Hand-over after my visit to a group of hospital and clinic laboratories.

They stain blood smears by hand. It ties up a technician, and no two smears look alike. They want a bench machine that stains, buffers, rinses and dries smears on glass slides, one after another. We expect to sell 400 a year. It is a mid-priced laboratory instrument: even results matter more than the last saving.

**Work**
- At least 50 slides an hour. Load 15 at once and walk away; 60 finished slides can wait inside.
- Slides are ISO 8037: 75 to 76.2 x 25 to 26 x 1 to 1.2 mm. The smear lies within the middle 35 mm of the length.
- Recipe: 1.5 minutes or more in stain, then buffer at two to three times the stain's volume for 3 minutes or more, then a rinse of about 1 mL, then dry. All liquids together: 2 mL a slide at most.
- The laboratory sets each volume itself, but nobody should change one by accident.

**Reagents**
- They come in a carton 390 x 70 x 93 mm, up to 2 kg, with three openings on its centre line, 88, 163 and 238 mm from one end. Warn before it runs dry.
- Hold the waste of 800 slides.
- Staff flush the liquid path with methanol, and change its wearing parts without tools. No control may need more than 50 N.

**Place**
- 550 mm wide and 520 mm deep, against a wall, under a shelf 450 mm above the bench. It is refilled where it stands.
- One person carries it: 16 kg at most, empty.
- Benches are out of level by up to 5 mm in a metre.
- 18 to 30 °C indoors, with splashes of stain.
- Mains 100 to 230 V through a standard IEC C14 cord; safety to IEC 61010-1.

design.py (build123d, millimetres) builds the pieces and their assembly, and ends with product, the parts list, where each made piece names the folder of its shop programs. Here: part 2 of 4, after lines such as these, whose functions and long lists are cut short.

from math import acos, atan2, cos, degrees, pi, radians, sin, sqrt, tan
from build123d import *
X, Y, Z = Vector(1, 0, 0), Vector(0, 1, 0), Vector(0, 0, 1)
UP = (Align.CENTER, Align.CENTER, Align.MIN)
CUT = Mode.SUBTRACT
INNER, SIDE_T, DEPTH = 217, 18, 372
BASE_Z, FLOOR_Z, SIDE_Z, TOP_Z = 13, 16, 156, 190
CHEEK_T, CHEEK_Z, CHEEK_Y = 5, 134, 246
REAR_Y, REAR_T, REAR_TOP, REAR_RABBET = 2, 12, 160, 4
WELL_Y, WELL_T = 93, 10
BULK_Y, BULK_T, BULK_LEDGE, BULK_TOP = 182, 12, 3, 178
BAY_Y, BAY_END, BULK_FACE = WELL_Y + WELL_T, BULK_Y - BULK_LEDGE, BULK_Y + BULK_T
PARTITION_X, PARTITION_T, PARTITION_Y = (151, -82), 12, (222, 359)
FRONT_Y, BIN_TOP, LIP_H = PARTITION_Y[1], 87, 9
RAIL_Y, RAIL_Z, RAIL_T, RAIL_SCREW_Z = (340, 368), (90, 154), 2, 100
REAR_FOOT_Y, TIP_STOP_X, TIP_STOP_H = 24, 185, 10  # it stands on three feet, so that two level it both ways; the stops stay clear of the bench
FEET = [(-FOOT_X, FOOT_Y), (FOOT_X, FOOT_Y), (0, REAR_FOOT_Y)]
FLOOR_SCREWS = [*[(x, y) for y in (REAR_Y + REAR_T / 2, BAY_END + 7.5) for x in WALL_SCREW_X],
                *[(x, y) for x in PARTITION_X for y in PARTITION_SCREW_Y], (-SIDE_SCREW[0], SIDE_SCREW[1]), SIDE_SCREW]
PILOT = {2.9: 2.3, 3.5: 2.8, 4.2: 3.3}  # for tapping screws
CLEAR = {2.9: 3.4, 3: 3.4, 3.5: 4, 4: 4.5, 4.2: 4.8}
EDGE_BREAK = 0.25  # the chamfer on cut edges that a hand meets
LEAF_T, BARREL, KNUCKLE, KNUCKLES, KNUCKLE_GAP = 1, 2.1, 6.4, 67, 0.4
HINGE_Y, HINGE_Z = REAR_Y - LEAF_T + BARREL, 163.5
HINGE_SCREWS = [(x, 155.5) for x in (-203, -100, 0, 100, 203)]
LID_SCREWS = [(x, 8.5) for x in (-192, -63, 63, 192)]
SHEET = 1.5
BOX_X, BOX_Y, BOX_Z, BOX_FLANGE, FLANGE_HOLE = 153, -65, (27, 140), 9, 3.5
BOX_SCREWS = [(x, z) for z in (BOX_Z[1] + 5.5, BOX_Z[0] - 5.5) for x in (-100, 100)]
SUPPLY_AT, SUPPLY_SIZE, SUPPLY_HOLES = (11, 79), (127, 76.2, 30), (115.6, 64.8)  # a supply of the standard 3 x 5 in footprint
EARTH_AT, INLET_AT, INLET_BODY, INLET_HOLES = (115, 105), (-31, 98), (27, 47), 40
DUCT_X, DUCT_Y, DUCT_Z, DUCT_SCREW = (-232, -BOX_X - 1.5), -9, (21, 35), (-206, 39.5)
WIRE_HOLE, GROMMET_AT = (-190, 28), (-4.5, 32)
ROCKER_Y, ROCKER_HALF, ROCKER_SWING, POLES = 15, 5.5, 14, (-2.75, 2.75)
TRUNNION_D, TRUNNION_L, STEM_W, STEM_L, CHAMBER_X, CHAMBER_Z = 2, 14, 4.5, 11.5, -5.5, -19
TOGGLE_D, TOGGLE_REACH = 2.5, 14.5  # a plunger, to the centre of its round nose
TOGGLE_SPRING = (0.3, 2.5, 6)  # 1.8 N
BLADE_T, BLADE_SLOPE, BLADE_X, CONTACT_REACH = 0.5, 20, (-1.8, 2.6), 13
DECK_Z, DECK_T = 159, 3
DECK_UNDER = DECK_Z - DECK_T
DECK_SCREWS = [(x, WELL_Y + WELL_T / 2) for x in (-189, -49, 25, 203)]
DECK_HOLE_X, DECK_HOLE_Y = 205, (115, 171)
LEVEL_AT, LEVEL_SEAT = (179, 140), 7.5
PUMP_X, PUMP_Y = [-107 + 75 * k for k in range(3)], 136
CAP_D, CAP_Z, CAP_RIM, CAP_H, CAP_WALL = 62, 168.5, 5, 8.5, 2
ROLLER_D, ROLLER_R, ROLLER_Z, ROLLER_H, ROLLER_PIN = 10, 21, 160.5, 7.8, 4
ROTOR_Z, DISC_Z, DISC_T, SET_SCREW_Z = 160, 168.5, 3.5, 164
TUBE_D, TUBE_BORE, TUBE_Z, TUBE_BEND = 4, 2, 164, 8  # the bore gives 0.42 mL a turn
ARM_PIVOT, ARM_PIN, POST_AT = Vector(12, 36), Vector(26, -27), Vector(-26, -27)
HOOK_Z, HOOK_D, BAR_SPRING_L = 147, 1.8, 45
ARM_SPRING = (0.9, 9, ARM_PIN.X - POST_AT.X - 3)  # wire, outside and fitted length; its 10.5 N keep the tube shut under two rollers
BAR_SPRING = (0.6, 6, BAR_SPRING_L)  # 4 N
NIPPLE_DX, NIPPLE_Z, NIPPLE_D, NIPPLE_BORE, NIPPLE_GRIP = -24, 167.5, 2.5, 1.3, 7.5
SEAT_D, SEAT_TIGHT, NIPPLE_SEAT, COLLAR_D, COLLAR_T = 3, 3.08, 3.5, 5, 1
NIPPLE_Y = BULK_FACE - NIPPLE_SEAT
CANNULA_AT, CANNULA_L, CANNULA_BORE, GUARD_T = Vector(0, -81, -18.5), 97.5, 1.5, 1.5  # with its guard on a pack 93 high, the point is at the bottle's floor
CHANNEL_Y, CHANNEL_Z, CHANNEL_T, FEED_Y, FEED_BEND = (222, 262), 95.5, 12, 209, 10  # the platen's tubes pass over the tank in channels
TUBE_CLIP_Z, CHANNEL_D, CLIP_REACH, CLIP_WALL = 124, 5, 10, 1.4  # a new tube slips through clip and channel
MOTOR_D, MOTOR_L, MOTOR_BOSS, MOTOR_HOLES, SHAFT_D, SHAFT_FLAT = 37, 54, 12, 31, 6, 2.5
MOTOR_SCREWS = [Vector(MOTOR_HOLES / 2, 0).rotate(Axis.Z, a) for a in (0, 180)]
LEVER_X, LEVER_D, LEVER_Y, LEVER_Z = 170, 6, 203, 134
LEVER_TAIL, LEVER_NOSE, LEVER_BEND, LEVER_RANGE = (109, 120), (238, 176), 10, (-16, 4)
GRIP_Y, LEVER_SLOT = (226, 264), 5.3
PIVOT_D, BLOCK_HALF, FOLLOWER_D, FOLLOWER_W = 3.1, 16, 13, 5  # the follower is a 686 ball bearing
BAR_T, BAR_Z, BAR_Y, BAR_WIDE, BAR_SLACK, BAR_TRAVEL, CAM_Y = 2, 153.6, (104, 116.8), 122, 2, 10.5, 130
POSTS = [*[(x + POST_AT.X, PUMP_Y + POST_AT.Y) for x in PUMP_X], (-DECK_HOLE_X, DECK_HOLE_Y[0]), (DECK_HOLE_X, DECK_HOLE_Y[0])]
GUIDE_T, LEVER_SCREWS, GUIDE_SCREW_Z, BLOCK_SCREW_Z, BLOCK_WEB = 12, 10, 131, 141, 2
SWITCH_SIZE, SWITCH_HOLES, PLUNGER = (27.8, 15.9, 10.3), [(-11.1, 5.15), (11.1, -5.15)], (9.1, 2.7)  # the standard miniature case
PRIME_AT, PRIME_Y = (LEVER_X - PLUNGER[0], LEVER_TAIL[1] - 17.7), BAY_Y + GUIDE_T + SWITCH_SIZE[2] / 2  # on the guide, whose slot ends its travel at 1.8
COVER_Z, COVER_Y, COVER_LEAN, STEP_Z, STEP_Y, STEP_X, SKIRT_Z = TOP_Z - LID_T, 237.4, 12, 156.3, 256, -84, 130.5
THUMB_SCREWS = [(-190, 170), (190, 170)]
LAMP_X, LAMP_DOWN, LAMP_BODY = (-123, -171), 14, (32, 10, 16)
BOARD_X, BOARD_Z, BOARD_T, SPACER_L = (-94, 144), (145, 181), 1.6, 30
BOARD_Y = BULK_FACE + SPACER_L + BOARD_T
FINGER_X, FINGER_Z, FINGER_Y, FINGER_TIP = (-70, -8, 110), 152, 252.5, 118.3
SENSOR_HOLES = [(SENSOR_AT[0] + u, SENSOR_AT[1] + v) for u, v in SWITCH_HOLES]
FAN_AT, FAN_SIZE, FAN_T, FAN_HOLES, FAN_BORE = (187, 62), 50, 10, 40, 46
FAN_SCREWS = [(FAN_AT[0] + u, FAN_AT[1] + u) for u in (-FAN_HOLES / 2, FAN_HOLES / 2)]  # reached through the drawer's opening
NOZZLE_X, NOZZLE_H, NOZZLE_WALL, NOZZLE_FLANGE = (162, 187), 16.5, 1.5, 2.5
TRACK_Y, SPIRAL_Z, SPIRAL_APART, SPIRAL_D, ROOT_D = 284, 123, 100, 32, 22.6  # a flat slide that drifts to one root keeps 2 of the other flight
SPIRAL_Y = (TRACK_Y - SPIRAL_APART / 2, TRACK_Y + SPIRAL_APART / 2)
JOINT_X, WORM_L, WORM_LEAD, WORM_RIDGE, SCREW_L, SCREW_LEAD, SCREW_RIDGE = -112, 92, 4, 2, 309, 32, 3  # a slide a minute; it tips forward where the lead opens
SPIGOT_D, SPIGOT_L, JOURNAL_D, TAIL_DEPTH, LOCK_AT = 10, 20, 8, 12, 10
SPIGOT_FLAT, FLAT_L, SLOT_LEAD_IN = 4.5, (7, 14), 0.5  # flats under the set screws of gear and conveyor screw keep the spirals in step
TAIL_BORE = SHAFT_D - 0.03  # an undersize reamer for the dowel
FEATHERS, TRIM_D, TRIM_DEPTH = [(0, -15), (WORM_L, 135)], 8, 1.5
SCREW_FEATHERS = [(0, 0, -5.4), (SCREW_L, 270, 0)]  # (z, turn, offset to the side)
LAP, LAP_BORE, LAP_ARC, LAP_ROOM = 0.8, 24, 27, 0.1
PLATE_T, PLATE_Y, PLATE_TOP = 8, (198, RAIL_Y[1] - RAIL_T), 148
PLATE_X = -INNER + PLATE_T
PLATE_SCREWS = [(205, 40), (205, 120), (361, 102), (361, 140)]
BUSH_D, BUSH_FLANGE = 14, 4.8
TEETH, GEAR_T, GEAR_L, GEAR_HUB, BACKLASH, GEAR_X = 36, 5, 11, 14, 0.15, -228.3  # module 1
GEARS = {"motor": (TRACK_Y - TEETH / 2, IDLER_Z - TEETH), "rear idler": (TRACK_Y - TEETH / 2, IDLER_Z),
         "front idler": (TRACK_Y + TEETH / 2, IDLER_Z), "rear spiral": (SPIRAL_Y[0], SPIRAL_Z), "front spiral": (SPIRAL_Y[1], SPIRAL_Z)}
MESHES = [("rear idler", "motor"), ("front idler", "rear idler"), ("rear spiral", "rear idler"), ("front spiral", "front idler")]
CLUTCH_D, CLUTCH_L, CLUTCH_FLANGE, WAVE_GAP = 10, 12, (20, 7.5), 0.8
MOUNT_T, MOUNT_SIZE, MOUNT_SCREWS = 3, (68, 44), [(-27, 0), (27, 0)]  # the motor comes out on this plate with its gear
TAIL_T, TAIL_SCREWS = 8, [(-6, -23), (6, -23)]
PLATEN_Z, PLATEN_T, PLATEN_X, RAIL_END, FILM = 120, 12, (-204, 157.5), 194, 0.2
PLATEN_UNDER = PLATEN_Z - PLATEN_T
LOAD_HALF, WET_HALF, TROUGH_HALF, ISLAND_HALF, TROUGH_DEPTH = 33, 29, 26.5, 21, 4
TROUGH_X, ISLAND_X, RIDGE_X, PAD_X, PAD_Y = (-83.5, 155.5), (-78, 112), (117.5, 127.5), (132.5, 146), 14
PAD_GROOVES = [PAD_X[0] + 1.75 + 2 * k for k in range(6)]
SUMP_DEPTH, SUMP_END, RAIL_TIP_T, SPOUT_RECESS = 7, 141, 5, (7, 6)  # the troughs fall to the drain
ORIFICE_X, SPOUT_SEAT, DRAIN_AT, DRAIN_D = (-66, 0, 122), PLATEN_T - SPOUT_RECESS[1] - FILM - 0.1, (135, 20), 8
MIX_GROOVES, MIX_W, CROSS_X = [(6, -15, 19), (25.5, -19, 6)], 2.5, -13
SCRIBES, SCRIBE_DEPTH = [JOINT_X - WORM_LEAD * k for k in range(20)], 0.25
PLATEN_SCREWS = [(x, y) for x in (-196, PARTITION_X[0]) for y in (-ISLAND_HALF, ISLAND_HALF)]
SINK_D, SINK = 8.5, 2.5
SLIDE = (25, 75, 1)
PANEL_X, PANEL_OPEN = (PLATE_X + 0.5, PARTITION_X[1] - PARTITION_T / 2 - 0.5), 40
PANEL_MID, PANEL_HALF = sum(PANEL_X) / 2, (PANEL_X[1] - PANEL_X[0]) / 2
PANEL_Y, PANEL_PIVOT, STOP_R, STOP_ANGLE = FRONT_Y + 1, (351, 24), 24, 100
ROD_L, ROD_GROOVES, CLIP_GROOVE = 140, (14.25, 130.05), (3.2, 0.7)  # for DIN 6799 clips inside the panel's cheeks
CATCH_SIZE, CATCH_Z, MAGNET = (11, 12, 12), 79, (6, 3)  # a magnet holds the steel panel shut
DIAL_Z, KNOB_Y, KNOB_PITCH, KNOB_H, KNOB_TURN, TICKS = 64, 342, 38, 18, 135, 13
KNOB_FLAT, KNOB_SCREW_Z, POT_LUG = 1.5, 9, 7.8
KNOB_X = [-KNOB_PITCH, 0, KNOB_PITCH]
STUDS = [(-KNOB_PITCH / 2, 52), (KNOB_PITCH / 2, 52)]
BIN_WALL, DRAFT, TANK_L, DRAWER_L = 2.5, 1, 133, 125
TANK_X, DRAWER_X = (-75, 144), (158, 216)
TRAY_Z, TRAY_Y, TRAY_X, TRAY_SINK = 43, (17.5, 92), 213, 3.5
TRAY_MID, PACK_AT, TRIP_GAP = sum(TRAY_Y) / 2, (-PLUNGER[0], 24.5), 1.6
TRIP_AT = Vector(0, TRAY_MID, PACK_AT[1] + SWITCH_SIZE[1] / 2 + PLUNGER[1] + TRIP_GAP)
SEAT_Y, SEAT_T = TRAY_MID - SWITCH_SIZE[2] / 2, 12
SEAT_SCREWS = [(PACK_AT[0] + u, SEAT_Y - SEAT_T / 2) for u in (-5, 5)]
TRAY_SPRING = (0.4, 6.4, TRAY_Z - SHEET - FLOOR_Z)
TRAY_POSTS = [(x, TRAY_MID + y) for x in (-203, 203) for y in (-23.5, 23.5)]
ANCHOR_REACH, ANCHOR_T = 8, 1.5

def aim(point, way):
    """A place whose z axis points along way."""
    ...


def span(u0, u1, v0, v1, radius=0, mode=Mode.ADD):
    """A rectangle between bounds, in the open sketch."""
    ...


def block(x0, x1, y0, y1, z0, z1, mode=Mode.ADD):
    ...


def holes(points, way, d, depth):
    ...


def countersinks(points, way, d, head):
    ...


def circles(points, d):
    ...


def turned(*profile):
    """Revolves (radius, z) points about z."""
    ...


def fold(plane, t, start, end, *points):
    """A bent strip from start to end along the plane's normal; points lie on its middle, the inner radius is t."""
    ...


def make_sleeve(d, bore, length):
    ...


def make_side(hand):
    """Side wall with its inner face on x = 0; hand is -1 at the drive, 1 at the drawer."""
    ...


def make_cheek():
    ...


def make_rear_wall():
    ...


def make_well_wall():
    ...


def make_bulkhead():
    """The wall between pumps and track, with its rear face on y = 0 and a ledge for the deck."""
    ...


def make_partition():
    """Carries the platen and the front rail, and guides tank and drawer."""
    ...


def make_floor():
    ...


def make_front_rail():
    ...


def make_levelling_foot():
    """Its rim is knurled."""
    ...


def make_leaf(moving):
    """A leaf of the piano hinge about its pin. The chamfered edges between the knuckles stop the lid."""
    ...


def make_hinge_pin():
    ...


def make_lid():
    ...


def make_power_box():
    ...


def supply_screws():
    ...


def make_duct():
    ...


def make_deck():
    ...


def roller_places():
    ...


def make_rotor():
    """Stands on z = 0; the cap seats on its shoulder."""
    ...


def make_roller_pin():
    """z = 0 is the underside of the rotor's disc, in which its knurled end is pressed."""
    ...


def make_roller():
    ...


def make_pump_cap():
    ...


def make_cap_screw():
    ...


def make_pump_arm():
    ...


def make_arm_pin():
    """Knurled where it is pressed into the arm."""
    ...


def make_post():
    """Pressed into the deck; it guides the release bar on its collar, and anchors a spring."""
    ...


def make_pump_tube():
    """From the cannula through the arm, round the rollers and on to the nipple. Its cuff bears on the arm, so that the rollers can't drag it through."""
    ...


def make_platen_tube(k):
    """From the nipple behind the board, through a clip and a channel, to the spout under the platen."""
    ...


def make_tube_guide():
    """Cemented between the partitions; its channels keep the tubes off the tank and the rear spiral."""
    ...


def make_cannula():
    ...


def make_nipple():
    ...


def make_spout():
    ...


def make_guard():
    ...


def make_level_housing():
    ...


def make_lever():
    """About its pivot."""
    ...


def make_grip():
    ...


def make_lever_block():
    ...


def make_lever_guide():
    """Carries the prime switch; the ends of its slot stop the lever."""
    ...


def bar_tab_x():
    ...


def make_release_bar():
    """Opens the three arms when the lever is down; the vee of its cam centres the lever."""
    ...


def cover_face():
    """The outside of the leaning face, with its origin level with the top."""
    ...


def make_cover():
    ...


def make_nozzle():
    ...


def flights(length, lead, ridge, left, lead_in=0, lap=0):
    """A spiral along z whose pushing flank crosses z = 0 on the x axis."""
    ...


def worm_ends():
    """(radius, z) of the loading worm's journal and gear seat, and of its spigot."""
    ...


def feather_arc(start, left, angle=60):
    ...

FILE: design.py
def worm_flats(left):
    """(distance from the axis, turn, length) of the flats on gear seat and spigot. The front gear meshes half a tooth on."""
    return [(SHAFT_FLAT, 180 / TEETH * left, FLAT_L[0]), (SPIGOT_FLAT, 0, FLAT_L[1])]


def make_loading_worm(left):
    with BuildPart() as worm:
        flights(WORM_L, WORM_LEAD, WORM_RIDGE, left, SLOT_LEAD_IN)
        for z, start in FEATHERS:  # the ridge's thin ends are trimmed
            with BuildSketch(Plane.XY.offset(z)):
                SlotArc(feather_arc(start, left), TRIM_D)
            extrude(amount=TRIM_DEPTH, both=True, mode=CUT)
        with BuildSketch(Plane.XY.offset(WORM_L)):
            SlotArc(feather_arc(0, left, LAP_ARC), TRIM_D)
        extrude(amount=-LAP - LAP_ROOM, mode=CUT)
        for end in worm_ends():
            turned(*end)
        for (offset, turn, length), z in zip(worm_flats(left), (worm_ends()[0][0][1], WORM_L + SPIGOT_L)):
            with Locations(Rot(Z=turn) * Pos(offset + 1, 0, z)):
                Box(2, SPIGOT_D, 2 * length, mode=CUT)
    return worm.part


def make_conveyor_screw(left):
    with BuildPart() as screw:
        flights(SCREW_L, SCREW_LEAD, SCREW_RIDGE, left, EDGE_BREAK, LAP)
        for z, turn, side in SCREW_FEATHERS:  # the ridge's thin ends are trimmed
            with Locations(Rot(Z=-turn if left else turn) * Pos((ROOT_D + TRIM_D) / 2 + 0.05, -side if left else side, z)):
                Box(TRIM_D, TRIM_D, TRIM_D, mode=CUT)
        holes([(0, 0, 0)], -Z, LAP_BORE, LAP)
        holes([(0, 0, 0)], Z, SPIGOT_D, SPIGOT_L + 2)
        holes([(0, 0, SCREW_L)], -Z, TAIL_BORE, TAIL_DEPTH + 2)
        holes([(0, 0, LOCK_AT)], X, 4, SPIRAL_D)
    return screw.part


def make_gear(hub=True):
    pitch = TEETH / 2
    base, root, tip = pitch * cos(radians(20)), pitch - 1.25, pitch + 1
    involute = lambda r: tan(acos(base / r)) - acos(base / r)
    half = lambda r: degrees((pi / 2 - BACKLASH) / TEETH + involute(pitch) - involute(max(r, base)))
    with BuildPart() as gear:
        with BuildSketch(mode=Mode.PRIVATE) as tooth:
            with BuildLine():
                a, b = ([Vector(r, 0).rotate(Axis.Z, s * half(r)) for r in (root - 0.5, base + 0.1, pitch, tip)] for s in (-1, 1))
                ThreePointArc(*a[1:])
                ThreePointArc(*b[1:])
                ThreePointArc(a[3], (tip, 0), b[3])
                Polyline(a[1], a[0], b[0], b[1])
            make_face()
        with BuildSketch():
            Circle(root)
            with PolarLocations(0, TEETH):
                add(tooth.sketch)
        extrude(amount=GEAR_T)
        if hub:
            Cylinder(GEAR_HUB / 2, GEAR_L, align=UP)
            holes([(0, 0, (GEAR_T + GEAR_L) / 2)], X, 3, GEAR_HUB / 2)
        holes([(0, 0, 0)], Z, SHAFT_D if hub else CLUTCH_D, GEAR_L)
    return gear.part


def make_clutch_gear():
    return make_gear(hub=False)


def make_clutch_hub():
    """z = 0 is the face on which the gear slips."""
    (d, t), r, bore = CLUTCH_FLANGE, CLUTCH_D / 2 - 0.02, SHAFT_D / 2
    with BuildPart() as hub:
        turned((bore, -t), (d / 2, -t), (d / 2, 0), (r, 0), (r, CLUTCH_L - 0.6), (r - 0.6, CLUTCH_L), (bore, CLUTCH_L))
        holes([(0, 0, -t / 2)], X, 3, d / 2)
    return hub.part


def make_motor_plate():
    with BuildPart() as plate:
        with BuildSketch():
            RectangleRounded(*MOUNT_SIZE, 5)
            circles([(0, 0)], MOTOR_BOSS)
            circles(MOTOR_SCREWS, CLEAR[3])
            circles(MOUNT_SCREWS, 4.5)
        extrude(amount=MOUNT_T)
        countersinks([(*p, MOUNT_T) for p in MOUNT_SCREWS], -Z, 4.5, 8.2)
    return plate.part


def gear_phases():
    """How far each gear is turned, so that its teeth lie in its driver's gaps. The spirals are in step with their set screws down."""
    phase = {"rear spiral": -90}
    for gear, mate in (("rear idler", "rear spiral"), ("motor", "rear idler"), *MESHES[1::2]):
        line = degrees(atan2(GEARS[gear][1] - GEARS[mate][1], GEARS[gear][0] - GEARS[mate][0]))
        turn = 2 * line + 180 + 180 / TEETH - phase[mate]
        phase[gear] = turn % (360 / TEETH) - 90
    return phase


def make_idler_pin():
    """Knurled where it is pressed into the gear plate; z = 0 is the end of the gear's hub."""
    r, plate = SHAFT_D / 2 - 0.03, -INNER - GEAR_X
    with BuildPart() as pin:
        turned((0, -1.5), (4.5, -1.5), (4.5, 0), (r, 0), (r, plate), (2.525, plate), (2.525, plate + PLATE_T - 0.7), (2.1, plate + PLATE_T - 0.2), (0, plate + PLATE_T - 0.2))
    return pin.part


def make_bush():
    """Its flange takes the thrust of the worm, which keeps it in."""
    r = BUSH_D / 2 + 0.04
    with BuildPart() as bush:
        turned((JOURNAL_D / 2, 0), (r - 0.5, 0), (r, 0.5), (r, PLATE_T), (17, PLATE_T), (17, PLATE_T + BUSH_FLANGE), (JOURNAL_D / 2, PLATE_T + BUSH_FLANGE))
    return bush.part


def make_gear_plate():
    with BuildPart() as plate:
        with BuildSketch(Plane.YZ) as outline:
            span(PLATE_Y[0], FRONT_Y, FLOOR_Z + 0.3, PLATE_TOP)
            span(SPIRAL_Y[1] + 6, PLATE_Y[1], BIN_TOP + 5, RAIL_Z[1] - RAIL_T - 0.2)
            span(PLATE_Y[0], CHEEK_Y + 2, PLATE_TOP, SIDE_Z - 1)
            fillet([v for v in outline.vertices() if (v.Y == PLATE_TOP) or (v.X, v.Y) == (FRONT_Y, BIN_TOP + 5)], 3.2)
            circles([GEARS["rear spiral"], GEARS["front spiral"]], BUSH_D)
            circles([GEARS["rear idler"], GEARS["front idler"]], 5)
            circles([GEARS["motor"]], TEETH + 4)
            circles([Vector(GEARS["motor"]) + Vector(s) for s in MOUNT_SCREWS], PILOT[4.2])
            circles(PLATE_SCREWS, CLEAR[3.5])
            circles([PANEL_PIVOT], 4.2)
        extrude(amount=PLATE_T)
    return plate.part


def make_platen_ledge():
    """Cemented to the gear plate; x = 0 is that face, and z = 0 the platen's underside."""
    with BuildPart() as ledge:
        block(0, 20, -31, 31, -12, 0)
        block(0, 4.5, -31, 31, 0, PLATEN_T + 1)
        holes([(x - PLATE_X, y, 0) for x, y in PLATEN_SCREWS[:2]], -Z, PILOT[3.5], 12)
    return ledge.part


def make_tail_bearing():
    with BuildPart() as bearing:
        with BuildSketch():
            span(-11, 11, -28, 7, 5)
            circles([(0, 0)], SHAFT_D + 0.1)
            circles(TAIL_SCREWS, CLEAR[3.5])
        extrude(amount=TAIL_T)
    return bearing.part


def make_platen():
    """The rails' top is z = 0; they hold the smear one film above the island."""
    with BuildPart() as platen:
        with BuildSketch() as outline:
            span(PLATEN_X[0], RAIL_END, -WET_HALF, WET_HALF)
            span(PLATEN_X[0], TROUGH_X[0] - 4, -LOAD_HALF, LOAD_HALF)
            fillet([v for v in outline.vertices() if abs(v.Y) == WET_HALF and v.X < 0], 3.2)
            span(PLATEN_X[1], RAIL_END + 10, 4 - WET_HALF, WET_HALF - 4, 3.2, CUT)
        extrude(amount=-PLATEN_T)
        block(PLATEN_X[1], RAIL_END, -WET_HALF, WET_HALF, -PLATEN_T, -RAIL_TIP_T, CUT)  # lets the drying air in
        block(ISLAND_X[0], RIDGE_X[1], -ISLAND_HALF, ISLAND_HALF, -FILM, 0, CUT)
        with BuildSketch():
            span(*TROUGH_X, -TROUGH_HALF, TROUGH_HALF, 2.2)
            span(*ISLAND_X, -ISLAND_HALF, ISLAND_HALF, mode=CUT)
            span(*RIDGE_X, -ISLAND_HALF, ISLAND_HALF, mode=CUT)
            span(*PAD_X, -ISLAND_HALF, PAD_Y, mode=CUT)
        extrude(amount=-TROUGH_DEPTH, mode=CUT)
        with BuildSketch(Plane.XZ.offset(ISLAND_HALF), Plane.XZ.offset(-TROUGH_HALF)):
            Polygon((ISLAND_X[0], -TROUGH_DEPTH), (RIDGE_X[1], -SUMP_DEPTH), (RIDGE_X[1] + 2.5, -SUMP_DEPTH), (RIDGE_X[1] + 2.5, -TROUGH_DEPTH), align=None)
        extrude(amount=TROUGH_HALF - ISLAND_HALF, mode=CUT)
        with BuildSketch():
            span(RIDGE_X[1], PAD_X[0], -TROUGH_HALF, TROUGH_HALF, 2.2)
            span(RIDGE_X[1], SUMP_END, PAD_Y, TROUGH_HALF, 2.2)
        extrude(amount=-SUMP_DEPTH, mode=CUT)
        with BuildSketch():
            span(PAD_X[0], PLATEN_X[1] + 8, 4 - WET_HALF, WET_HALF - 4)
            for x, y0, y1 in MIX_GROOVES:
                SlotCenterPoint((x, (y0 + y1) / 2), (x, y1), MIX_W)
        extrude(amount=-1, mode=CUT)
        block(CROSS_X - 0.75, CROSS_X + 0.75, -ISLAND_HALF, ISLAND_HALF, -0.5, 0, CUT)
        for places, z, half in ((SCRIBES, 0, LOAD_HALF), (PAD_GROOVES, -1, ISLAND_HALF)):
            with BuildSketch(Plane.XZ):
                with Locations(*[(x, z) for x in places]):
                    Rectangle(SCRIBE_DEPTH * sqrt(2), SCRIBE_DEPTH * sqrt(2), rotation=45)
            extrude(amount=half, both=True, mode=CUT)
        holes([(x, 0, -PLATEN_T) for x in ORIFICE_X], Z, *SPOUT_RECESS)
        holes([(x, 0) for x in ORIFICE_X], -Z, SEAT_D, PLATEN_T)
        holes([DRAIN_AT], -Z, DRAIN_D, PLATEN_T)
        holes(PLATEN_SCREWS[:2], -Z, SINK_D, SINK)
        holes(PLATEN_SCREWS, -Z, 4.5, PLATEN_T)
    return platen.part


def make_drain_spout():
    """z = 0 is the platen's underside."""
    tight, top, low = DRAIN_D / 2 + 0.04, PLATEN_T - SUMP_DEPTH - 0.3, BIN_TOP + 3 - PLATEN_UNDER
    with BuildPart() as spout:
        turned((2.5, low), (5, low), (5, 0), (tight, 0), (tight, top - 0.5), (tight - 0.3, top), (2.5, top))
    return spout.part


# ---- Front

def make_bin(width, length, wings):
    """An open box with a wider front and a lip to pull it by; the origin is the middle of the box's width, at the front's back and the rim."""
    height, left, right = BIN_TOP - FLOOR_Z, -width / 2 - wings[0], width / 2 + wings[1]
    lip = DEPTH - FRONT_Y
    with BuildPart() as box:
        with BuildSketch() as rim:
            span(-width / 2, width / 2, -length, 3.2)
            fillet(rim.vertices().group_by(Axis.Y)[0], 8)
        extrude(amount=-height, taper=DRAFT)
        with BuildSketch():
            span(left, right, 0, 3.2)
        extrude(amount=-height, taper=DRAFT / 2)
        with BuildSketch():
            span(left, right, lip - 2.2, lip)
        extrude(amount=-LIP_H, taper=DRAFT)
        with BuildSketch():
            span(left, right, 1, lip - 1)
        extrude(amount=-BIN_WALL, taper=DRAFT)
        with BuildSketch():
            span(BIN_WALL - width / 2, width / 2 - BIN_WALL, BIN_WALL - length, 3.2 - BIN_WALL, 8 - BIN_WALL)
        room = extrude(amount=BIN_WALL - height, taper=DRAFT, mode=Mode.PRIVATE)
        add(room.fillet(1.5, room.edges().group_by(Axis.Z)[0]), mode=CUT)
    return box.part


def make_tank():
    return make_bin(TANK_X[1] - TANK_X[0], TANK_L, (PARTITION_T + 0.5, PARTITION_T / 2 + 0.5))


def make_drawer():
    return make_bin(DRAWER_X[1] - DRAWER_X[0], DRAWER_L, (PARTITION_T / 2 + 0.5, 0))


def make_panel():
    t, face, end = SHEET, PANEL_Y - SHEET / 2, PANEL_HALF - SHEET / 2
    with BuildPart() as panel:
        fold(Plane.XY, t, FLOOR_Z + 1, DIAL_Z - 5, (-end, 326), (-end, face), (end, face), (end, 326))
        fold(Plane.YZ, t, -PANEL_HALF, PANEL_HALF, (face, DIAL_Z - 3), (face, BIN_TOP - t / 2), (DEPTH - t / 2, BIN_TOP - t / 2), (DEPTH - t / 2, BIN_TOP - 7))  # a short lip
        block(2 * t - PANEL_HALF, PANEL_HALF - 2 * t, PANEL_Y - t, PANEL_Y, DIAL_Z - 5, DIAL_Z - 3)
        holes([(x, PANEL_Y, z) for x, z in STUDS], -Y, 3, t)
        holes([(-PANEL_HALF, *PANEL_PIVOT)], X, 4.2, 2 * PANEL_HALF)
        with BuildSketch(Plane.YZ.offset(PANEL_HALF)):  # the slot's end stops the open panel
            with BuildLine(mode=Mode.PRIVATE) as arc:
                CenterArc(PANEL_PIVOT, STOP_R, STOP_ANGLE - 2, PANEL_OPEN + 1.5)
            SlotArc(arc.edge(), 4.6)
        extrude(amount=-t, mode=CUT)
    return panel.part


def make_panel_rod():
    (d, width), r = CLIP_GROOVE, 2
    grooves = [point for z in ROD_GROOVES for point in ((r, z), (d / 2, z), (d / 2, z + width), (r, z + width))]
    return make_revolved((0, 0), (r - 0.4, 0), (r, 0.4), *grooves, (r, ROD_L - 0.4), (r - 0.4, ROD_L), (0, ROD_L))


def make_catch_block():
    """Cemented to the gear plate; the magnet lies flush with z = 0."""
    with BuildPart() as catch:
        Box(*CATCH_SIZE, align=UP)
        holes([(0, 0, 0)], Z, MAGNET[0] + 0.1, MAGNET[1])
    return catch.part


def dial_ticks():
    """Both ends of each engraved tick."""
    angles = [-90 - KNOB_TURN + 2 * KNOB_TURN * k / (TICKS - 1) for k in range(TICKS)]
    return [[Vector(x, KNOB_Y) + Vector(r, 0).rotate(Axis.Z, a) for r in (11, 13 if k % 2 else 14)] for x in KNOB_X for k, a in enumerate(angles)]


def make_dial():
    t, half, back = SHEET, PANEL_HALF - 2 * SHEET - 0.5, PANEL_Y - 1.5 * SHEET
    with BuildPart() as dial:
        fold(Plane.YZ, t, -half, half, (325, DIAL_Z - t / 2), (back, DIAL_Z - t / 2), (back, STUDS[0][1] - 6))
        holes([(x, KNOB_Y, DIAL_Z) for x in KNOB_X], -Z, 7.2, t)
        holes([(x + POT_LUG, KNOB_Y, DIAL_Z) for x in KNOB_X], -Z, 3.2, t)
        holes([(x, PANEL_Y - t, z) for x, z in STUDS], -Y, CLEAR[3], t)
        with BuildSketch(Plane.XY.offset(DIAL_Z)):
            for a, b in dial_ticks():
                with Locations((a + b) / 2):
                    Rectangle((b - a).length, 0.2, rotation=degrees(atan2((b - a).Y, (b - a).X)))
        extrude(amount=-0.3, mode=CUT)
    return dial.part


def make_knob(drilled=True):
    """Its D bore takes a 6 mm shaft with a flat, and a set screw keeps it on; the long rib is its pointer."""
    with BuildPart() as knob:
        turned((8.6, 0), (10.5, 0), (10.47, 1.5), (7.3, 4.5), (6.7, KNOB_H), (6.1, KNOB_H), (6, KNOB_H - 0.6), (0, KNOB_H - 0.6), (0, 2.6), (6.4, 2.6))
        with BuildSketch(Plane.XY.offset(2.6)):
            with PolarLocations(7.1, 12, 15):
                Circle(1)
            span(-0.9, 0.9, -9.4, -7)
        extrude(amount=11, taper=1.5)
        with BuildSketch(Plane.XY.offset(2.6)):
            Circle(SHAFT_D / 2 + 0.15)
            span(-SHAFT_D, SHAFT_D, KNOB_FLAT + 0.15, SHAFT_D, mode=CUT)
        extrude(amount=KNOB_H - 6, taper=0.6, mode=CUT)
        if drilled:
            holes([(0, 0, KNOB_SCREW_Z)], Y, 3, 10)
    return knob.part


def make_knob_inlay():
    return make_sleeve(11.8, 0, 0.5)


def make_tray():
    t, (y0, y1), mid = SHEET, TRAY_Y, TRAY_Z - SHEET / 2
    with BuildPart() as tray:
        fold(Plane.YZ, t, 2 * t - TRAY_X + 2, TRAY_X - 2 * t - 2, (y0 + t / 2, TRAY_Z + 8), (y0 + t / 2, mid), (y1 - t / 2, mid), (y1 - t / 2, TRAY_Z + 8))
        fold(Plane.XZ, t, 2 * t + 2 - y1, -y0 - 2 * t - 2, (t / 2 - TRAY_X, FLOOR_Z + TRAY_SINK), (t / 2 - TRAY_X, mid), (TRAY_X - t / 2, mid), (TRAY_X - t / 2, FLOOR_Z + TRAY_SINK))
        holes([(x, y, TRAY_Z) for x, y in TRAY_POSTS], -Z, 4.7, t)
        holes([TRIP_AT], Z, 4.2, TRAY_Z)
    return tray.part


def make_switch_seat():
    with BuildPart() as seat:
        block(PACK_AT[0] - 17, PACK_AT[0] + 17, SEAT_Y - SEAT_T, SEAT_Y, FLOOR_Z, FLOOR_Z + 18)
        holes([(PACK_AT[0] + u, SEAT_Y, PACK_AT[1] + v) for u, v in SWITCH_HOLES], -Y, PILOT[2.9], SEAT_T)
        holes([(*p, FLOOR_Z) for p in SEAT_SCREWS], Z, PILOT[3.5], 18)
    return seat.part


# ---- Bought parts

def make_pan_screw(d, length, head, height, tapping=False):
    """Slotted pan head."""
    tip = (d * 0.8, 0.3) if tapping else (d * 0.12, d * 0.38)
    with BuildPart() as screw:
        turned((0, -length), (tip[1], -length), (d / 2, tip[0] - length), (d / 2, 0), (head / 2, 0), (head / 2, height), (0, height))
        fillet(screw.edges().sort_by(Axis.Z)[-1], height * 0.6)
        block(-head, head, -d / 8, d / 8, height * 0.45, height, CUT)
    return screw.part


def make_countersunk_screw(d, length, head, slotted=False):
    with BuildPart() as screw:
        turned((0, -length), (d * 0.38, -length), (d / 2, 0.3 - length), (d / 2, (d - head) / 2), (head / 2, 0), (0, 0))
        if slotted:
            block(-head, head, -d / 8, d / 8, -1, 0, CUT)
    return screw.part


def make_button_screw():
    with BuildPart() as screw:
        turned((0, -10), (1.5, -10), (1.5, 0), (2.85, 0), (2.85, 0.3), (2.4, 1), (1.2, 1.65), (0, 1.65))
        with BuildSketch(Plane.XY.offset(1.65)):
            RegularPolygon(1, 6, major_radius=False)
        extrude(amount=-1.1, mode=CUT)
    return screw.part


def make_hexagon(flats, bore, height):
    with BuildPart() as nut:
        with BuildSketch():
            RegularPolygon(flats / 2, 6, major_radius=False)
            Circle(bore / 2, mode=CUT)
        extrude(amount=height)
    return nut.part


def make_revolved(*profile):
    with BuildPart() as part:
        turned(*profile)
    return part.part


def make_gear_motor():
    with BuildPart() as motor:
        turned((0, -MOTOR_L), (16.5, -MOTOR_L), (16.5, -24), (MOTOR_D / 2, -24), (MOTOR_D / 2, 0), (MOTOR_BOSS / 2, 0), (MOTOR_BOSS / 2, 2.5), (0, 2.5))
        holes([(0, 0, 2.5)], -Z, SHAFT_D + 0.06, 10.5)
        holes(MOTOR_SCREWS, -Z, 3, 7)
    return motor.part


def make_motor_shaft(length):
    with BuildPart() as shaft:
        turned((0, -8), (SHAFT_D / 2, -8), (SHAFT_D / 2, length), (0, length))
        block(SHAFT_FLAT, 4, -4, 4, 4, length, CUT)
    return shaft.part


def make_microswitch():
    """Miniature snap switch with the two tabs that are used; it lies on z = 0."""
    length, height, thick = SWITCH_SIZE
    with BuildPart() as switch:
        with BuildSketch():
            RectangleRounded(length, height, 2)
            circles(SWITCH_HOLES, 3.1)
        extrude(amount=thick)
        holes([(PLUNGER[0], height / 2, thick / 2)], -Y, 3.1, 8)
        for y in (-3, 3):
            block(-length / 2 - 8, -length / 2, y - 0.25, y + 0.25, thick / 2 - 2.4, thick / 2 + 2.4)
    return switch.part


def make_sensing_switch():
    """Light-action rotary switch, about its shaft; it lies on y = 0."""
    with BuildPart() as switch:
        block(-8, 20, 0, 10, -5, 11)
        holes([(0, 10, 0)], -Y, 3.06, 5)
        holes([(x, 0, z) for x, z in SENSOR_HOLES], Y, 3.1, 10)
    return switch.part

def make_trip_wire():
    """Set by bending, so that a slide trips the switch and the gap between two slides lets it go."""
    reach = FINGER_Y - BOARD_Y
    with BuildPart() as wire:
        with BuildLine():
            FilletPolyline((0, 12, 0), (0, reach, 0), (0, reach, FINGER_TIP - FINGER_Z), radius=2)
        with BuildSketch(Plane.XZ.offset(-12)):
            Circle(0.4)
        sweep()
        with Locations(aim((0, 5, 0), Y)):
            Cylinder(1.5, 7, align=UP)
    return wire.part


def make_lamp():
    length, width, depth = LAMP_BODY
    with BuildPart() as lamp:
        block(-18, 18, -6.5, 6.5, 0, 1.2)
        block(-length / 2, length / 2, -width / 2, width / 2, -depth, 0)
        with BuildSketch(Plane.XZ):  # snaps behind the panel
            Polygon((-length / 2, -7), (length / 2, -7), (length / 2 + 0.6, -SHEET - 0.05), (-length / 2 - 0.6, -SHEET - 0.05), align=None)
        extrude(amount=2.5, both=True)
        block(-14.5, 14.5, -4, 4, -2, 1.2, CUT)
    return lamp.part


def make_lens():
    with BuildPart() as lens:
        with BuildSketch(Plane.XY.offset(1.2)):
            Rectangle(29, 8)
        extrude(amount=2.5, taper=8)
        block(-14.5, 14.5, -4, 4, -2, 1.2)
    return lens.part


def make_supply():
    with BuildPart() as supply:
        Box(*SUPPLY_SIZE, align=UP)
        with GridLocations(*SUPPLY_HOLES, 2, 2):
            Cylinder(1.5, 6, align=UP, mode=CUT)
    return supply.part


def on_stem(across, down, swing=0):
    """A point of the rocker's stem, from the pivot; the stem stands upright halfway through the swing."""
    return Vector(across, 0, -down).rotate(Axis.Y, swing - ROCKER_SWING / 2)


def make_inlet():
    """IEC 60320 C14 inlet with fuse drawer and switch; the panel's face is z = 0."""
    sides = (ROCKER_Y - ROCKER_HALF, ROCKER_Y + ROCKER_HALF)
    with BuildPart() as inlet:
        with BuildSketch():
            RectangleRounded(48, 54, 6)
            circles([(-INLET_HOLES / 2, 0), (INLET_HOLES / 2, 0)], 3.3)
        extrude(amount=2.5)
        Box(*INLET_BODY, 24, align=(Align.CENTER, Align.CENTER, Align.MAX))
        with BuildSketch(Plane.XY.offset(2.5)):
            Polygon((-12.2, -21.5), (12.2, -21.5), (12.2, -10), (7, -5), (-7, -5), (-12.2, -10), align=None)
        extrude(amount=-17, mode=CUT)
        for x, y, tip in ((-7, -15, -2.5), (7, -15, -2.5), (0, -11, 0.5)):
            block(x - 1, x + 1, y - 2, y + 2, -14.5, tip)
        block(-11, 11, -3, 6, 2.5, 3.5)
        block(-9, 9, *sides, -4, 2.5, CUT)
        block(CHAMBER_X, on_stem(STEM_W / 2, STEM_L).X, *sides, CHAMBER_Z, 0, CUT)  # its wall stops the stem at off
        holes([(0, ROCKER_Y - TRUNNION_L / 2 - 0.1, 0)], Y, TRUNNION_D + 0.06, TRUNNION_L + 0.2)
    return inlet.part


def make_rocker():
    with BuildPart() as rocker:
        with BuildSketch(Plane.XZ):
            Polygon((-7.5, -2), (7.5, -2), (7.5, 5.5), (0, 3), (-7.5, 3), align=None)
            Rectangle(STEM_W, STEM_L, rotation=ROCKER_SWING / 2, align=(Align.CENTER, Align.MAX))
        extrude(amount=ROCKER_HALF - 0.02, both=True)
        Cylinder(TRUNNION_D / 2, TRUNNION_L, rotation=(90, 0, 0))
        holes([(0, y, 0) for y in POLES], on_stem(0, 1), TOGGLE_D + 0.06, STEM_L)
    return rocker.part


def make_rocker_plunger():
    length = TOGGLE_REACH - TOGGLE_SPRING[2]
    with BuildPart() as plunger:
        Cylinder(TOGGLE_D / 2, length, align=UP)
        with Locations((0, 0, length)):
            Sphere(TOGGLE_D / 2)
    return plunger.part


def make_contact_blade():
    """Greased; its leg goes on through the chamber's floor to the inlet's pin or fuse."""
    nose, slope = on_stem(0, TOGGLE_REACH), radians(BLADE_SLOPE)
    ridge = nose.Z + nose.X * tan(slope) - (TOGGLE_D + BLADE_T) / 2 / cos(slope)
    with BuildPart() as blade:
        fold(Plane.XZ, BLADE_T, -TOGGLE_D / 2, TOGGLE_D / 2, *[(x, ridge - abs(x) * tan(slope)) for x in (BLADE_X[0], 0, BLADE_X[1])], (BLADE_X[1], CHAMBER_Z))
    return blade.part


def make_fixed_contact():
    """Stops the plunger at on; it goes on through the chamber's wall to its tab."""
    tip = on_stem(-TOGGLE_D / 2, CONTACT_REACH, ROCKER_SWING)
    with BuildPart() as contact:
        block(CHAMBER_X, tip.X, -TOGGLE_D / 2, TOGGLE_D / 2, tip.Z, tip.Z + BLADE_T)
    return contact.part


def make_fan():
    with BuildPart() as fan:
        with BuildSketch():
            RectangleRounded(FAN_SIZE, FAN_SIZE, 4)
            Circle(FAN_SIZE / 2 - 1.5, mode=CUT)
            Circle(12)
            with PolarLocations(17, 7):
                Rectangle(15, 5, rotation=20)
            with GridLocations(FAN_HOLES, FAN_HOLES, 2, 2):
                Circle(2.15, mode=CUT)
        extrude(amount=FAN_T)
    return fan.part


def make_potentiometer():
    """A lug in the dial plate keeps it from turning."""
    with BuildPart() as pot:
        turned((0, -9), (8.5, -9), (8.5, 0), (3.5, 0), (3.5, 4), (3.03, 4), (3.03, -4), (0, -4))
        block(POT_LUG - 0.6, POT_LUG + 0.6, -1.4, 1.4, -1, SHEET)
    return pot.part


def make_pot_shaft():
    with BuildPart() as shaft:
        turned((0, -4), (SHAFT_D / 2, -4), (SHAFT_D / 2, KNOB_H - 2), (0, KNOB_H - 2))
        block(-3, 3, KNOB_FLAT, 3, 4.5, KNOB_H, CUT)
    return shaft.part


def make_grommet():
    """Slides into the power box's notch, which the rear wall then shuts."""
    low, high = BOX_Z[0] + SHEET, DUCT_Z[1] + 1
    with BuildPart() as grommet:
        block(-BOX_X, SHEET - BOX_X, DUCT_Y + 1, REAR_Y, low, high)
        for x in (-BOX_X - 1, SHEET - BOX_X):
            block(x, x + 1, DUCT_Y - 0.5, REAR_Y - 2 * SHEET - 0.5, low, high + 1.5)
        holes([(-BOX_X - 1, *GROMMET_AT)], X, 4.5, SHEET + 2)
    return grommet.part


def make_cable_clip(bore):
    """Nylon P-clip on z = 0, with its loop along x."""
    r = bore / 2 + CLIP_WALL
    with BuildPart() as clip:
        block(-4, 4, -CLIP_REACH, 4, 0, 2)
        with Locations(aim((-4, -CLIP_REACH, r), X)):
            Cylinder(r, 8, align=UP)
        holes([(-4, -CLIP_REACH, r)], X, bore, 8)
        holes([(0, 0, 0)], Z, 4.3, 2)
    return clip.part


def make_e_clip():
    with BuildPart() as clip:
        add(make_sleeve(7, CLIP_GROOVE[0], 0.6))
        block(0, 4, -1.35, 1.35, 0, 0.6, CUT)
    return clip.part


def make_tie_mount():
    with BuildPart() as mount:
        block(-6.5, 6.5, -6.5, 6.5, 0, 1)
        block(-3.5, 3.5, -3.5, 3.5, 1, 3.6)
        block(-2, 2, -3.5, 3.5, 1, 2.5, CUT)
    return mount.part


def make_tie_anchor():
    with BuildPart() as anchor:
        block(-3.5, ANCHOR_REACH + 5, -3.5, 3.5, 0, ANCHOR_T)
        block(-3.5, 3.5, -3.5, 3.5, ANCHOR_T, 3.6)
        block(-2, 2, -3.5, 3.5, 1, 2.5, CUT)
        holes([(ANCHOR_REACH, 0, 0)], Z, 3.2, ANCHOR_T)
    return anchor.part


if __name__ == "__main__":
    pumps = [Pos(x, PUMP_Y) for x in PUMP_X]
    spirals = [Plane((JOINT_X, y, SPIRAL_Z), x_dir=-Z, z_dir=X).location for y in SPIRAL_Y]
    gears = {name: Plane((GEAR_X + GEAR_L, *GEARS[name]), x_dir=Y, z_dir=-X).location * Rot(Z=-turn) for name, turn in gear_phases().items()}
    rear = lambda x, y, z: Plane.XZ.offset(-y).location * Pos(x, z)  # on a face that looks to the rear
    switches = [rear(PRIME_AT[0], PRIME_Y + SWITCH_SIZE[2] / 2, PRIME_AT[1]), rear(PACK_AT[0], SEAT_Y + SWITCH_SIZE[2], PACK_AT[1])]
    drive = Plane((PLATE_X + MOUNT_T, *GEARS["motor"]), x_dir=Y, z_dir=-X).location
    mount = Plane((PLATE_X, *GEARS["motor"]), x_dir=Y, z_dir=X).location
    catch = Plane((PLATE_X + CATCH_SIZE[0] / 2, PANEL_Y - SHEET, CATCH_Z), x_dir=X, z_dir=-Y).location
    rod, follower = aim((PARTITION_X[1] + PARTITION_T / 2, *PANEL_PIVOT), -X), aim((LEVER_X, CAM_Y - (BAR_T + FOLLOWER_W) / 2, LEVER_TAIL[1]), Y)
    tube_clips = [Plane((x + NIPPLE_DX - CLIP_REACH, BULK_FACE, TUBE_CLIP_Z), x_dir=-Z, z_dir=Y).location for x in PUMP_X]
    inlet, hinge = Plane((BOX_X, *INLET_AT), x_dir=Y, z_dir=X).location, Pos(0, HINGE_Y, HINGE_Z)
    rocker = inlet * Pos(0, ROCKER_Y)
    poles = [rocker * Pos(0, y) for y in POLES]
    toggles = [[p * aim(on_stem(0, down), on_stem(0, 1)) for down in (0, TOGGLE_SPRING[2])] for p in poles]
    lamps = [cover_face().location * Pos(-x, -LAMP_DOWN) for x in LAMP_X]
    knobs = [Pos(PANEL_MID + x, KNOB_Y, DIAL_Z) for x in KNOB_X]
    tails = [Plane((INNER, y, SPIRAL_Z), x_dir=-Y, z_dir=-X).location for y in SPIRAL_Y]
    feet = [Pos(*p) for p in FEET]
    arm_hooks = [(Vector(x, PUMP_Y, HOOK_Z) + POST_AT + 1.5 * X, Vector(x, PUMP_Y, HOOK_Z) + ARM_PIN - 1.5 * X) for x in PUMP_X]
    bar_hook = Vector(bar_tab_x() - BAR_SPRING_L, DECK_HOLE_Y[0], HOOK_Z)
    flat_x, queue_x = JOINT_X + SCREW_LEAD / 4 - 0.5, JOINT_X - 9.75 * WORM_LEAD + 1.55

    cheek, partition, foot, bush, gear, idler_pin, tail = make_cheek(), make_partition(), make_levelling_foot(), make_bush(), make_gear(), make_idler_pin(), make_tail_bearing()
    rotor, roller_pin, cap, cap_screw, arm, arm_pin, post = make_rotor(), make_roller_pin(), make_pump_cap(), make_cap_screw(), make_pump_arm(), make_arm_pin(), make_post()
    pump_tube, cannula, knob, motor, switch, lamp, lens = make_pump_tube(), make_cannula(), make_knob(), make_gear_motor(), make_microswitch(), make_lamp(), make_lens()
    sensor, trip_wire, pump_shaft, pot_shaft, tie_mount = make_sensing_switch(), make_trip_wire(), make_motor_shaft(12), make_pot_shaft(), make_tie_mount()
    roller, nipple, spout, guard, inlay, tie_anchor = make_roller(), make_nipple(), make_spout(), make_guard(), make_knob_inlay(), make_tie_anchor()
    arm_spring, bar_spring, tray_spring, rocker_spring = (make_sleeve(d, d - 2 * wire, length) for wire, d, length in (ARM_SPRING, BAR_SPRING, TRAY_SPRING, TOGGLE_SPRING))
    rocker_plunger, blade, contact = make_rocker_plunger(), make_contact_blade(), make_fixed_contact()
    long_screw, fan_screw = (make_pan_screw(3.5, length, 7, 2.1, True) for length in (19, 25))
    small_screw, switch_screw = (make_pan_screw(2.9, length, 5.6, 1.8, True) for length in (9.5, 19))
    hinge_screw, deck_screw, lid_screw = make_pan_screw(4.2, 9.5, 8, 2.4, True), make_countersunk_screw(4.2, 13, 8.2, True), make_button_screw()
    m3x6, m3x10, m3x16, m4x16 = make_pan_screw(3, 6, 5.6, 1.8), make_pan_screw(3, 10, 5.6, 1.8), make_pan_screw(3, 16, 5.6, 1.8), make_pan_screw(4, 16, 8, 2.4)
    pump_screw, drive_screw, thumb_screw = make_countersunk_screw(3, 8, 6.72), make_pan_screw(3, 8, 5.6, 1.8), make_pan_screw(4, 10, 11, 4.5)
    nut_3, nut_4, pot_nut, spacer = make_hexagon(5.5, 3, 4), make_hexagon(7, 4, 3.2), make_hexagon(10, 7, 2), make_hexagon(5.5, 3, SPACER_L)
    tail_pin, plunger, toothed, e_clip = make_sleeve(6, 0, 30), make_sleeve(3.06, 0, 7), make_sleeve(8, 4.3, 0.8), make_e_clip()
    set_3, set_3x6, set_4, insert = (make_revolved((r, -h), (d / 2, -h), (d / 2, 0), (r, 0)) for d, r, h in ((3, 0, 4), (3, 0, 6), (4, 0, 6), (5, 2, 8)))
    arm_post, tray_stop, tray_post = (make_sleeve(4.2, 3, length) for length in (12, 25, 30))
    pot, stud, slide = make_potentiometer(), make_sleeve(3, 0, 8), Box(*SLIDE, align=(Align.MIN, Align.CENTER, Align.MIN))
    clinch = make_revolved((3, -0.9), (4.35, -0.9), (4.35, 0), (5.5, 0), (5.5, 4), (3, 4))
    tip_stop, tube_clip = make_revolved((0, 0), (10, 0), (8.4, -TIP_STOP_H), (0, -TIP_STOP_H)), make_cable_clip(CHANNEL_D)
    bumper = make_revolved((0, 0), (9, 0), (10, BASE_Z), (3, BASE_Z), (3, BASE_Z + 8), (0, BASE_Z + 8))

    assembly = Compound(children=[
        Pos(-INNER, 0) * make_side(-1),  # Drive side-1
        Pos(INNER, 0) * make_side(1),  # Drawer side-1
        *[Pos(x, 0) * cheek for x in (-INNER - CHEEK_T, INNER)],  # Cheek
        Pos(0, REAR_Y) * make_rear_wall(),  # Rear wall-1
        Pos(0, WELL_Y) * make_well_wall(),  # Well wall-1
        Pos(0, BULK_Y) * make_bulkhead(),  # Bulkhead-1
        Pos(0, 0, BASE_Z) * make_floor(),  # Floor-1
        *[Pos(x, 0) * partition for x in PARTITION_X],  # Partition
        *[aim((x, y, BASE_Z), -Z) * long_screw for x, y in FLOOR_SCREWS],  # Floor screw
        *[p * clinch for p in (*[aim((*f, BASE_Z), -Z) for f in FEET[:2]], Pos(*FEET[2], FLOOR_Z))],  # Foot nut
        *[p * foot for p in feet[:2]],  # Levelling foot
        feet[2] * bumper,  # Rubber foot-1
        *[Pos(x, REAR_FOOT_Y, BASE_Z) * tip_stop for x in (-TIP_STOP_X, TIP_STOP_X)],  # Corner bumper
        Pos() * make_front_rail(),  # Front rail-1
        *[aim((x, RAIL_Y[1], RAIL_SCREW_Z), Y) * small_screw for x in PARTITION_X],  # Rail screw
        hinge * make_leaf(False),  # Fixed leaf-1
        hinge * make_leaf(True),  # Lid leaf-1
        hinge * aim((0.5 - INNER, 0, 0), X) * make_hinge_pin(),  # Hinge pin-1
        *[aim((x, REAR_Y - LEAF_T, z), -Y) * hinge_screw for x, z in HINGE_SCREWS],  # Hinge screw
        Pos(0, 0, COVER_Z) * make_lid(),  # Lid-1
        *[Pos(x, y, TOP_Z) * lid_screw for x, y in LID_SCREWS],  # Lid screw
        *[Pos(x, y, COVER_Z - LEAF_T) * Rot(X=180) * nut_3 for x, y in LID_SCREWS],  # Lid nut
        Pos() * make_power_box(),  # Power box-1
        *[aim((x, REAR_Y - SHEET, z), -Y) * small_screw for x, z in BOX_SCREWS],  # Box screw
        Plane((SUPPLY_AT[0], BOX_Y + SHEET, SUPPLY_AT[1]), x_dir=X, z_dir=Y).location * make_supply(),  # Power supply-1
        *[aim(p, -Y) * m3x6 for p in supply_screws()],  # Supply screw
        aim((EARTH_AT[0], BOX_Y, EARTH_AT[1]), -Y) * make_pan_screw(4, 12, 6.5, 2),  # Earth stud-1
        *[aim((EARTH_AT[0], BOX_Y + SHEET + y, EARTH_AT[1]), Y) * nut_4 for y in (0.8, 5.8)],  # Earth nut
        *[aim((EARTH_AT[0], BOX_Y + SHEET + y, EARTH_AT[1]), Y) * toothed for y in (0, 5)],  # Toothed washer
        inlet * make_inlet(),  # Mains inlet-1
        rocker * make_rocker(),  # Rocker-1
        *[p * rocker_spring for p, _ in toggles],  # Rocker spring
        *[p * rocker_plunger for _, p in toggles],  # Rocker plunger
        *[p * blade for p in poles],  # Contact blade
        *[p * contact for p in poles],  # Fixed contact
        *[inlet * Pos(x, 0, 2.5) * m3x10 for x in (-INLET_HOLES / 2, INLET_HOLES / 2)],  # Inlet screw
        *[inlet * aim((x, 0, -SHEET), -Z) * nut_3 for x in (-INLET_HOLES / 2, INLET_HOLES / 2)],  # Inlet nut
        Pos() * make_grommet(),  # Grommet-1
        Pos() * make_duct(),  # Duct-1
        aim((DUCT_SCREW[0], REAR_Y - 1, DUCT_SCREW[1]), -Y) * small_screw,  # Duct screw-1
        Pos(0, 0, DECK_Z) * make_deck(),  # Deck-1
        *[Pos(x, y, DECK_Z) * deck_screw for x, y in DECK_SCREWS],  # Deck screw
        Pos(*LEVEL_AT, DECK_Z) * make_level_housing(),  # Level housing-1
        Pos(*LEVEL_AT, DECK_Z + LEVEL_SEAT) * make_revolved((0, 0), (7.5, 0), (7.5, 6), (6.5, 7), (3.5, 7.4), (3.3, 7.1), (3.1, 7.4), (0, 7.6)),  # Level vial-1
        aim((*LEVEL_AT, DECK_UNDER), -Z) * m3x10,  # Level screw-1
        *[p * Pos(0, 0, DECK_UNDER) * motor for p in pumps],  # Pump motor
        *[p * Pos(0, 0, DECK_UNDER) * pump_shaft for p in pumps],  # Pump shaft
        *[p * Pos(s + DECK_Z * Z) * pump_screw for p in pumps for s in MOTOR_SCREWS],  # Pump motor screw, thread lock
        *[p * Pos(0, 0, ROTOR_Z) * rotor for p in pumps],  # Rotor
        *[p * aim((SHAFT_FLAT + 4, 0, SET_SCREW_Z), X) * set_3 for p in pumps],  # Rotor set screw, thread lock
        *[p * Pos(r + DISC_Z * Z) * roller_pin for p in pumps for r in roller_places()],  # Roller pin
        *[p * Pos(r + ROLLER_Z * Z) * roller for p in pumps for r in roller_places()],  # Roller
        *[p * Pos(0, 0, CAP_Z) * cap for p in pumps],  # Pump cap
        *[p * Pos(0, 0, CAP_Z + CAP_H) * Rot(Z=a) * cap_screw for p, a in zip(pumps, (10, 40, 120))],  # Cap screw, thread lock
        *[p * Pos(0, 0, DECK_Z) * arm for p in pumps],  # Pump arm
        *[p * Pos(ARM_PIN + DECK_Z * Z) * arm_pin for p in pumps],  # Arm pin
        *[p * Pos(ARM_PIVOT + DECK_UNDER * Z) * arm_post for p in pumps],  # Arm post
        *[p * Pos(ARM_PIVOT + (DECK_UNDER + 12) * Z) * m3x6 for p in pumps],  # Arm screw
        *[Pos(x, y, DECK_Z) * post for x, y in POSTS],  # Post
        *[aim(p, X) * arm_spring for p, _ in arm_hooks],  # Arm spring
        aim(bar_hook, X) * bar_spring,  # Bar spring-1
        Pos() * make_release_bar(),  # Release bar-1
        *[p * Pos(0, 0, TUBE_Z) * pump_tube for p in pumps],  # Pump tube
        *[p * Pos(CANNULA_AT + TUBE_Z * Z) * cannula for p in pumps],  # Cannula
        *[p * Pos(CANNULA_AT + (TUBE_Z - NIPPLE_GRIP - GUARD_T - 0.5) * Z) * guard for p in pumps],  # Guard
        *[aim((x + NIPPLE_DX, NIPPLE_Y, NIPPLE_Z), Y) * nipple for x in PUMP_X],  # Nipple
        *[Pos(x, TRACK_Y, PLATEN_UNDER + SPOUT_RECESS[1]) * spout for x in ORIFICE_X],  # Spout
        Pos() * make_platen_tube(0),  # Stain tube-1
        Pos() * make_platen_tube(1),  # Buffer tube-1
        Pos() * make_platen_tube(2),  # Rinse tube-1
        Pos(sum(PARTITION_X) / 2, sum(CHANNEL_Y) / 2, CHANNEL_Z) * make_tube_guide(),  # Tube guide-1
        *[p * tube_clip for p in tube_clips],  # Tube clip
        *[p * Pos(0, 0, 2) * hinge_screw for p in tube_clips],  # Tube clip screw
        Pos(LEVER_X, LEVER_Y, LEVER_Z) * make_lever(),  # Lever-1
        follower * make_sleeve(8.2, LEVER_D, FOLLOWER_W),  # Follower inner ring-1
        follower * make_sleeve(FOLLOWER_D, 8.3, FOLLOWER_W),  # Follower outer ring-1
        aim((LEVER_X, GRIP_Y[0], LEVER_NOSE[1]), Y) * make_grip(),  # Lever grip-1
        aim((LEVER_X, GRIP_Y[0], LEVER_NOSE[1]), -Y) * make_hexagon(10, 6, 5.2),  # Grip nut-1
        Pos(LEVER_X, BULK_FACE) * make_lever_block(),  # Lever block-1
        aim((LEVER_X - BLOCK_HALF, LEVER_Y, LEVER_Z), -X) * make_revolved((0, -40), (1.5, -40), (1.5, 0), (2.75, 0), (2.75, 3), (0, 3)),  # Pivot screw-1
        aim((LEVER_X + BLOCK_HALF, LEVER_Y, LEVER_Z), X) * nut_3,  # Pivot nut-1
        Pos(LEVER_X, BAY_Y) * make_lever_guide(),  # Lever guide-1
        *[aim((LEVER_X + u, BULK_Y, BLOCK_SCREW_Z), -Y) * long_screw for u in (-LEVER_SCREWS, LEVER_SCREWS)],  # Block screw
        *[aim((LEVER_X + u, BAY_Y + GUIDE_T, GUIDE_SCREW_Z), Y) * long_screw for u in (-LEVER_SCREWS, LEVER_SCREWS)],  # Guide screw
        *[p * switch for p in switches],  # Microswitch
        *[p * aim((PLUNGER[0], SWITCH_SIZE[1] / 2 + PLUNGER[1], SWITCH_SIZE[2] / 2), -Y) * plunger for p in switches],  # Plunger
        *[switches[0] * aim(h, -Z) * switch_screw for h in SWITCH_HOLES],  # Prime switch screw
        *[switches[1] * aim(h, -Z) * switch_screw for h in SWITCH_HOLES],  # Pack switch screw
        Pos() * make_switch_seat(),  # Switch seat-1
        *[aim((x, y, BASE_Z), -Z) * long_screw for x, y in SEAT_SCREWS],  # Seat screw
        rear(FAN_AT[0], BULK_FACE + FAN_T, FAN_AT[1]) * make_fan(),  # Blower-1
        Pos() * make_nozzle(),  # Dryer nozzle-1
        *[aim((x, BULK_FACE + FAN_T + NOZZLE_FLANGE, z), Y) * fan_screw for x, z in FAN_SCREWS],  # Blower screw
        Pos() * make_cover(),  # Board cover-1
        *[rear(x, BULK_Y, z) * insert for x, z in THUMB_SCREWS],  # Insert
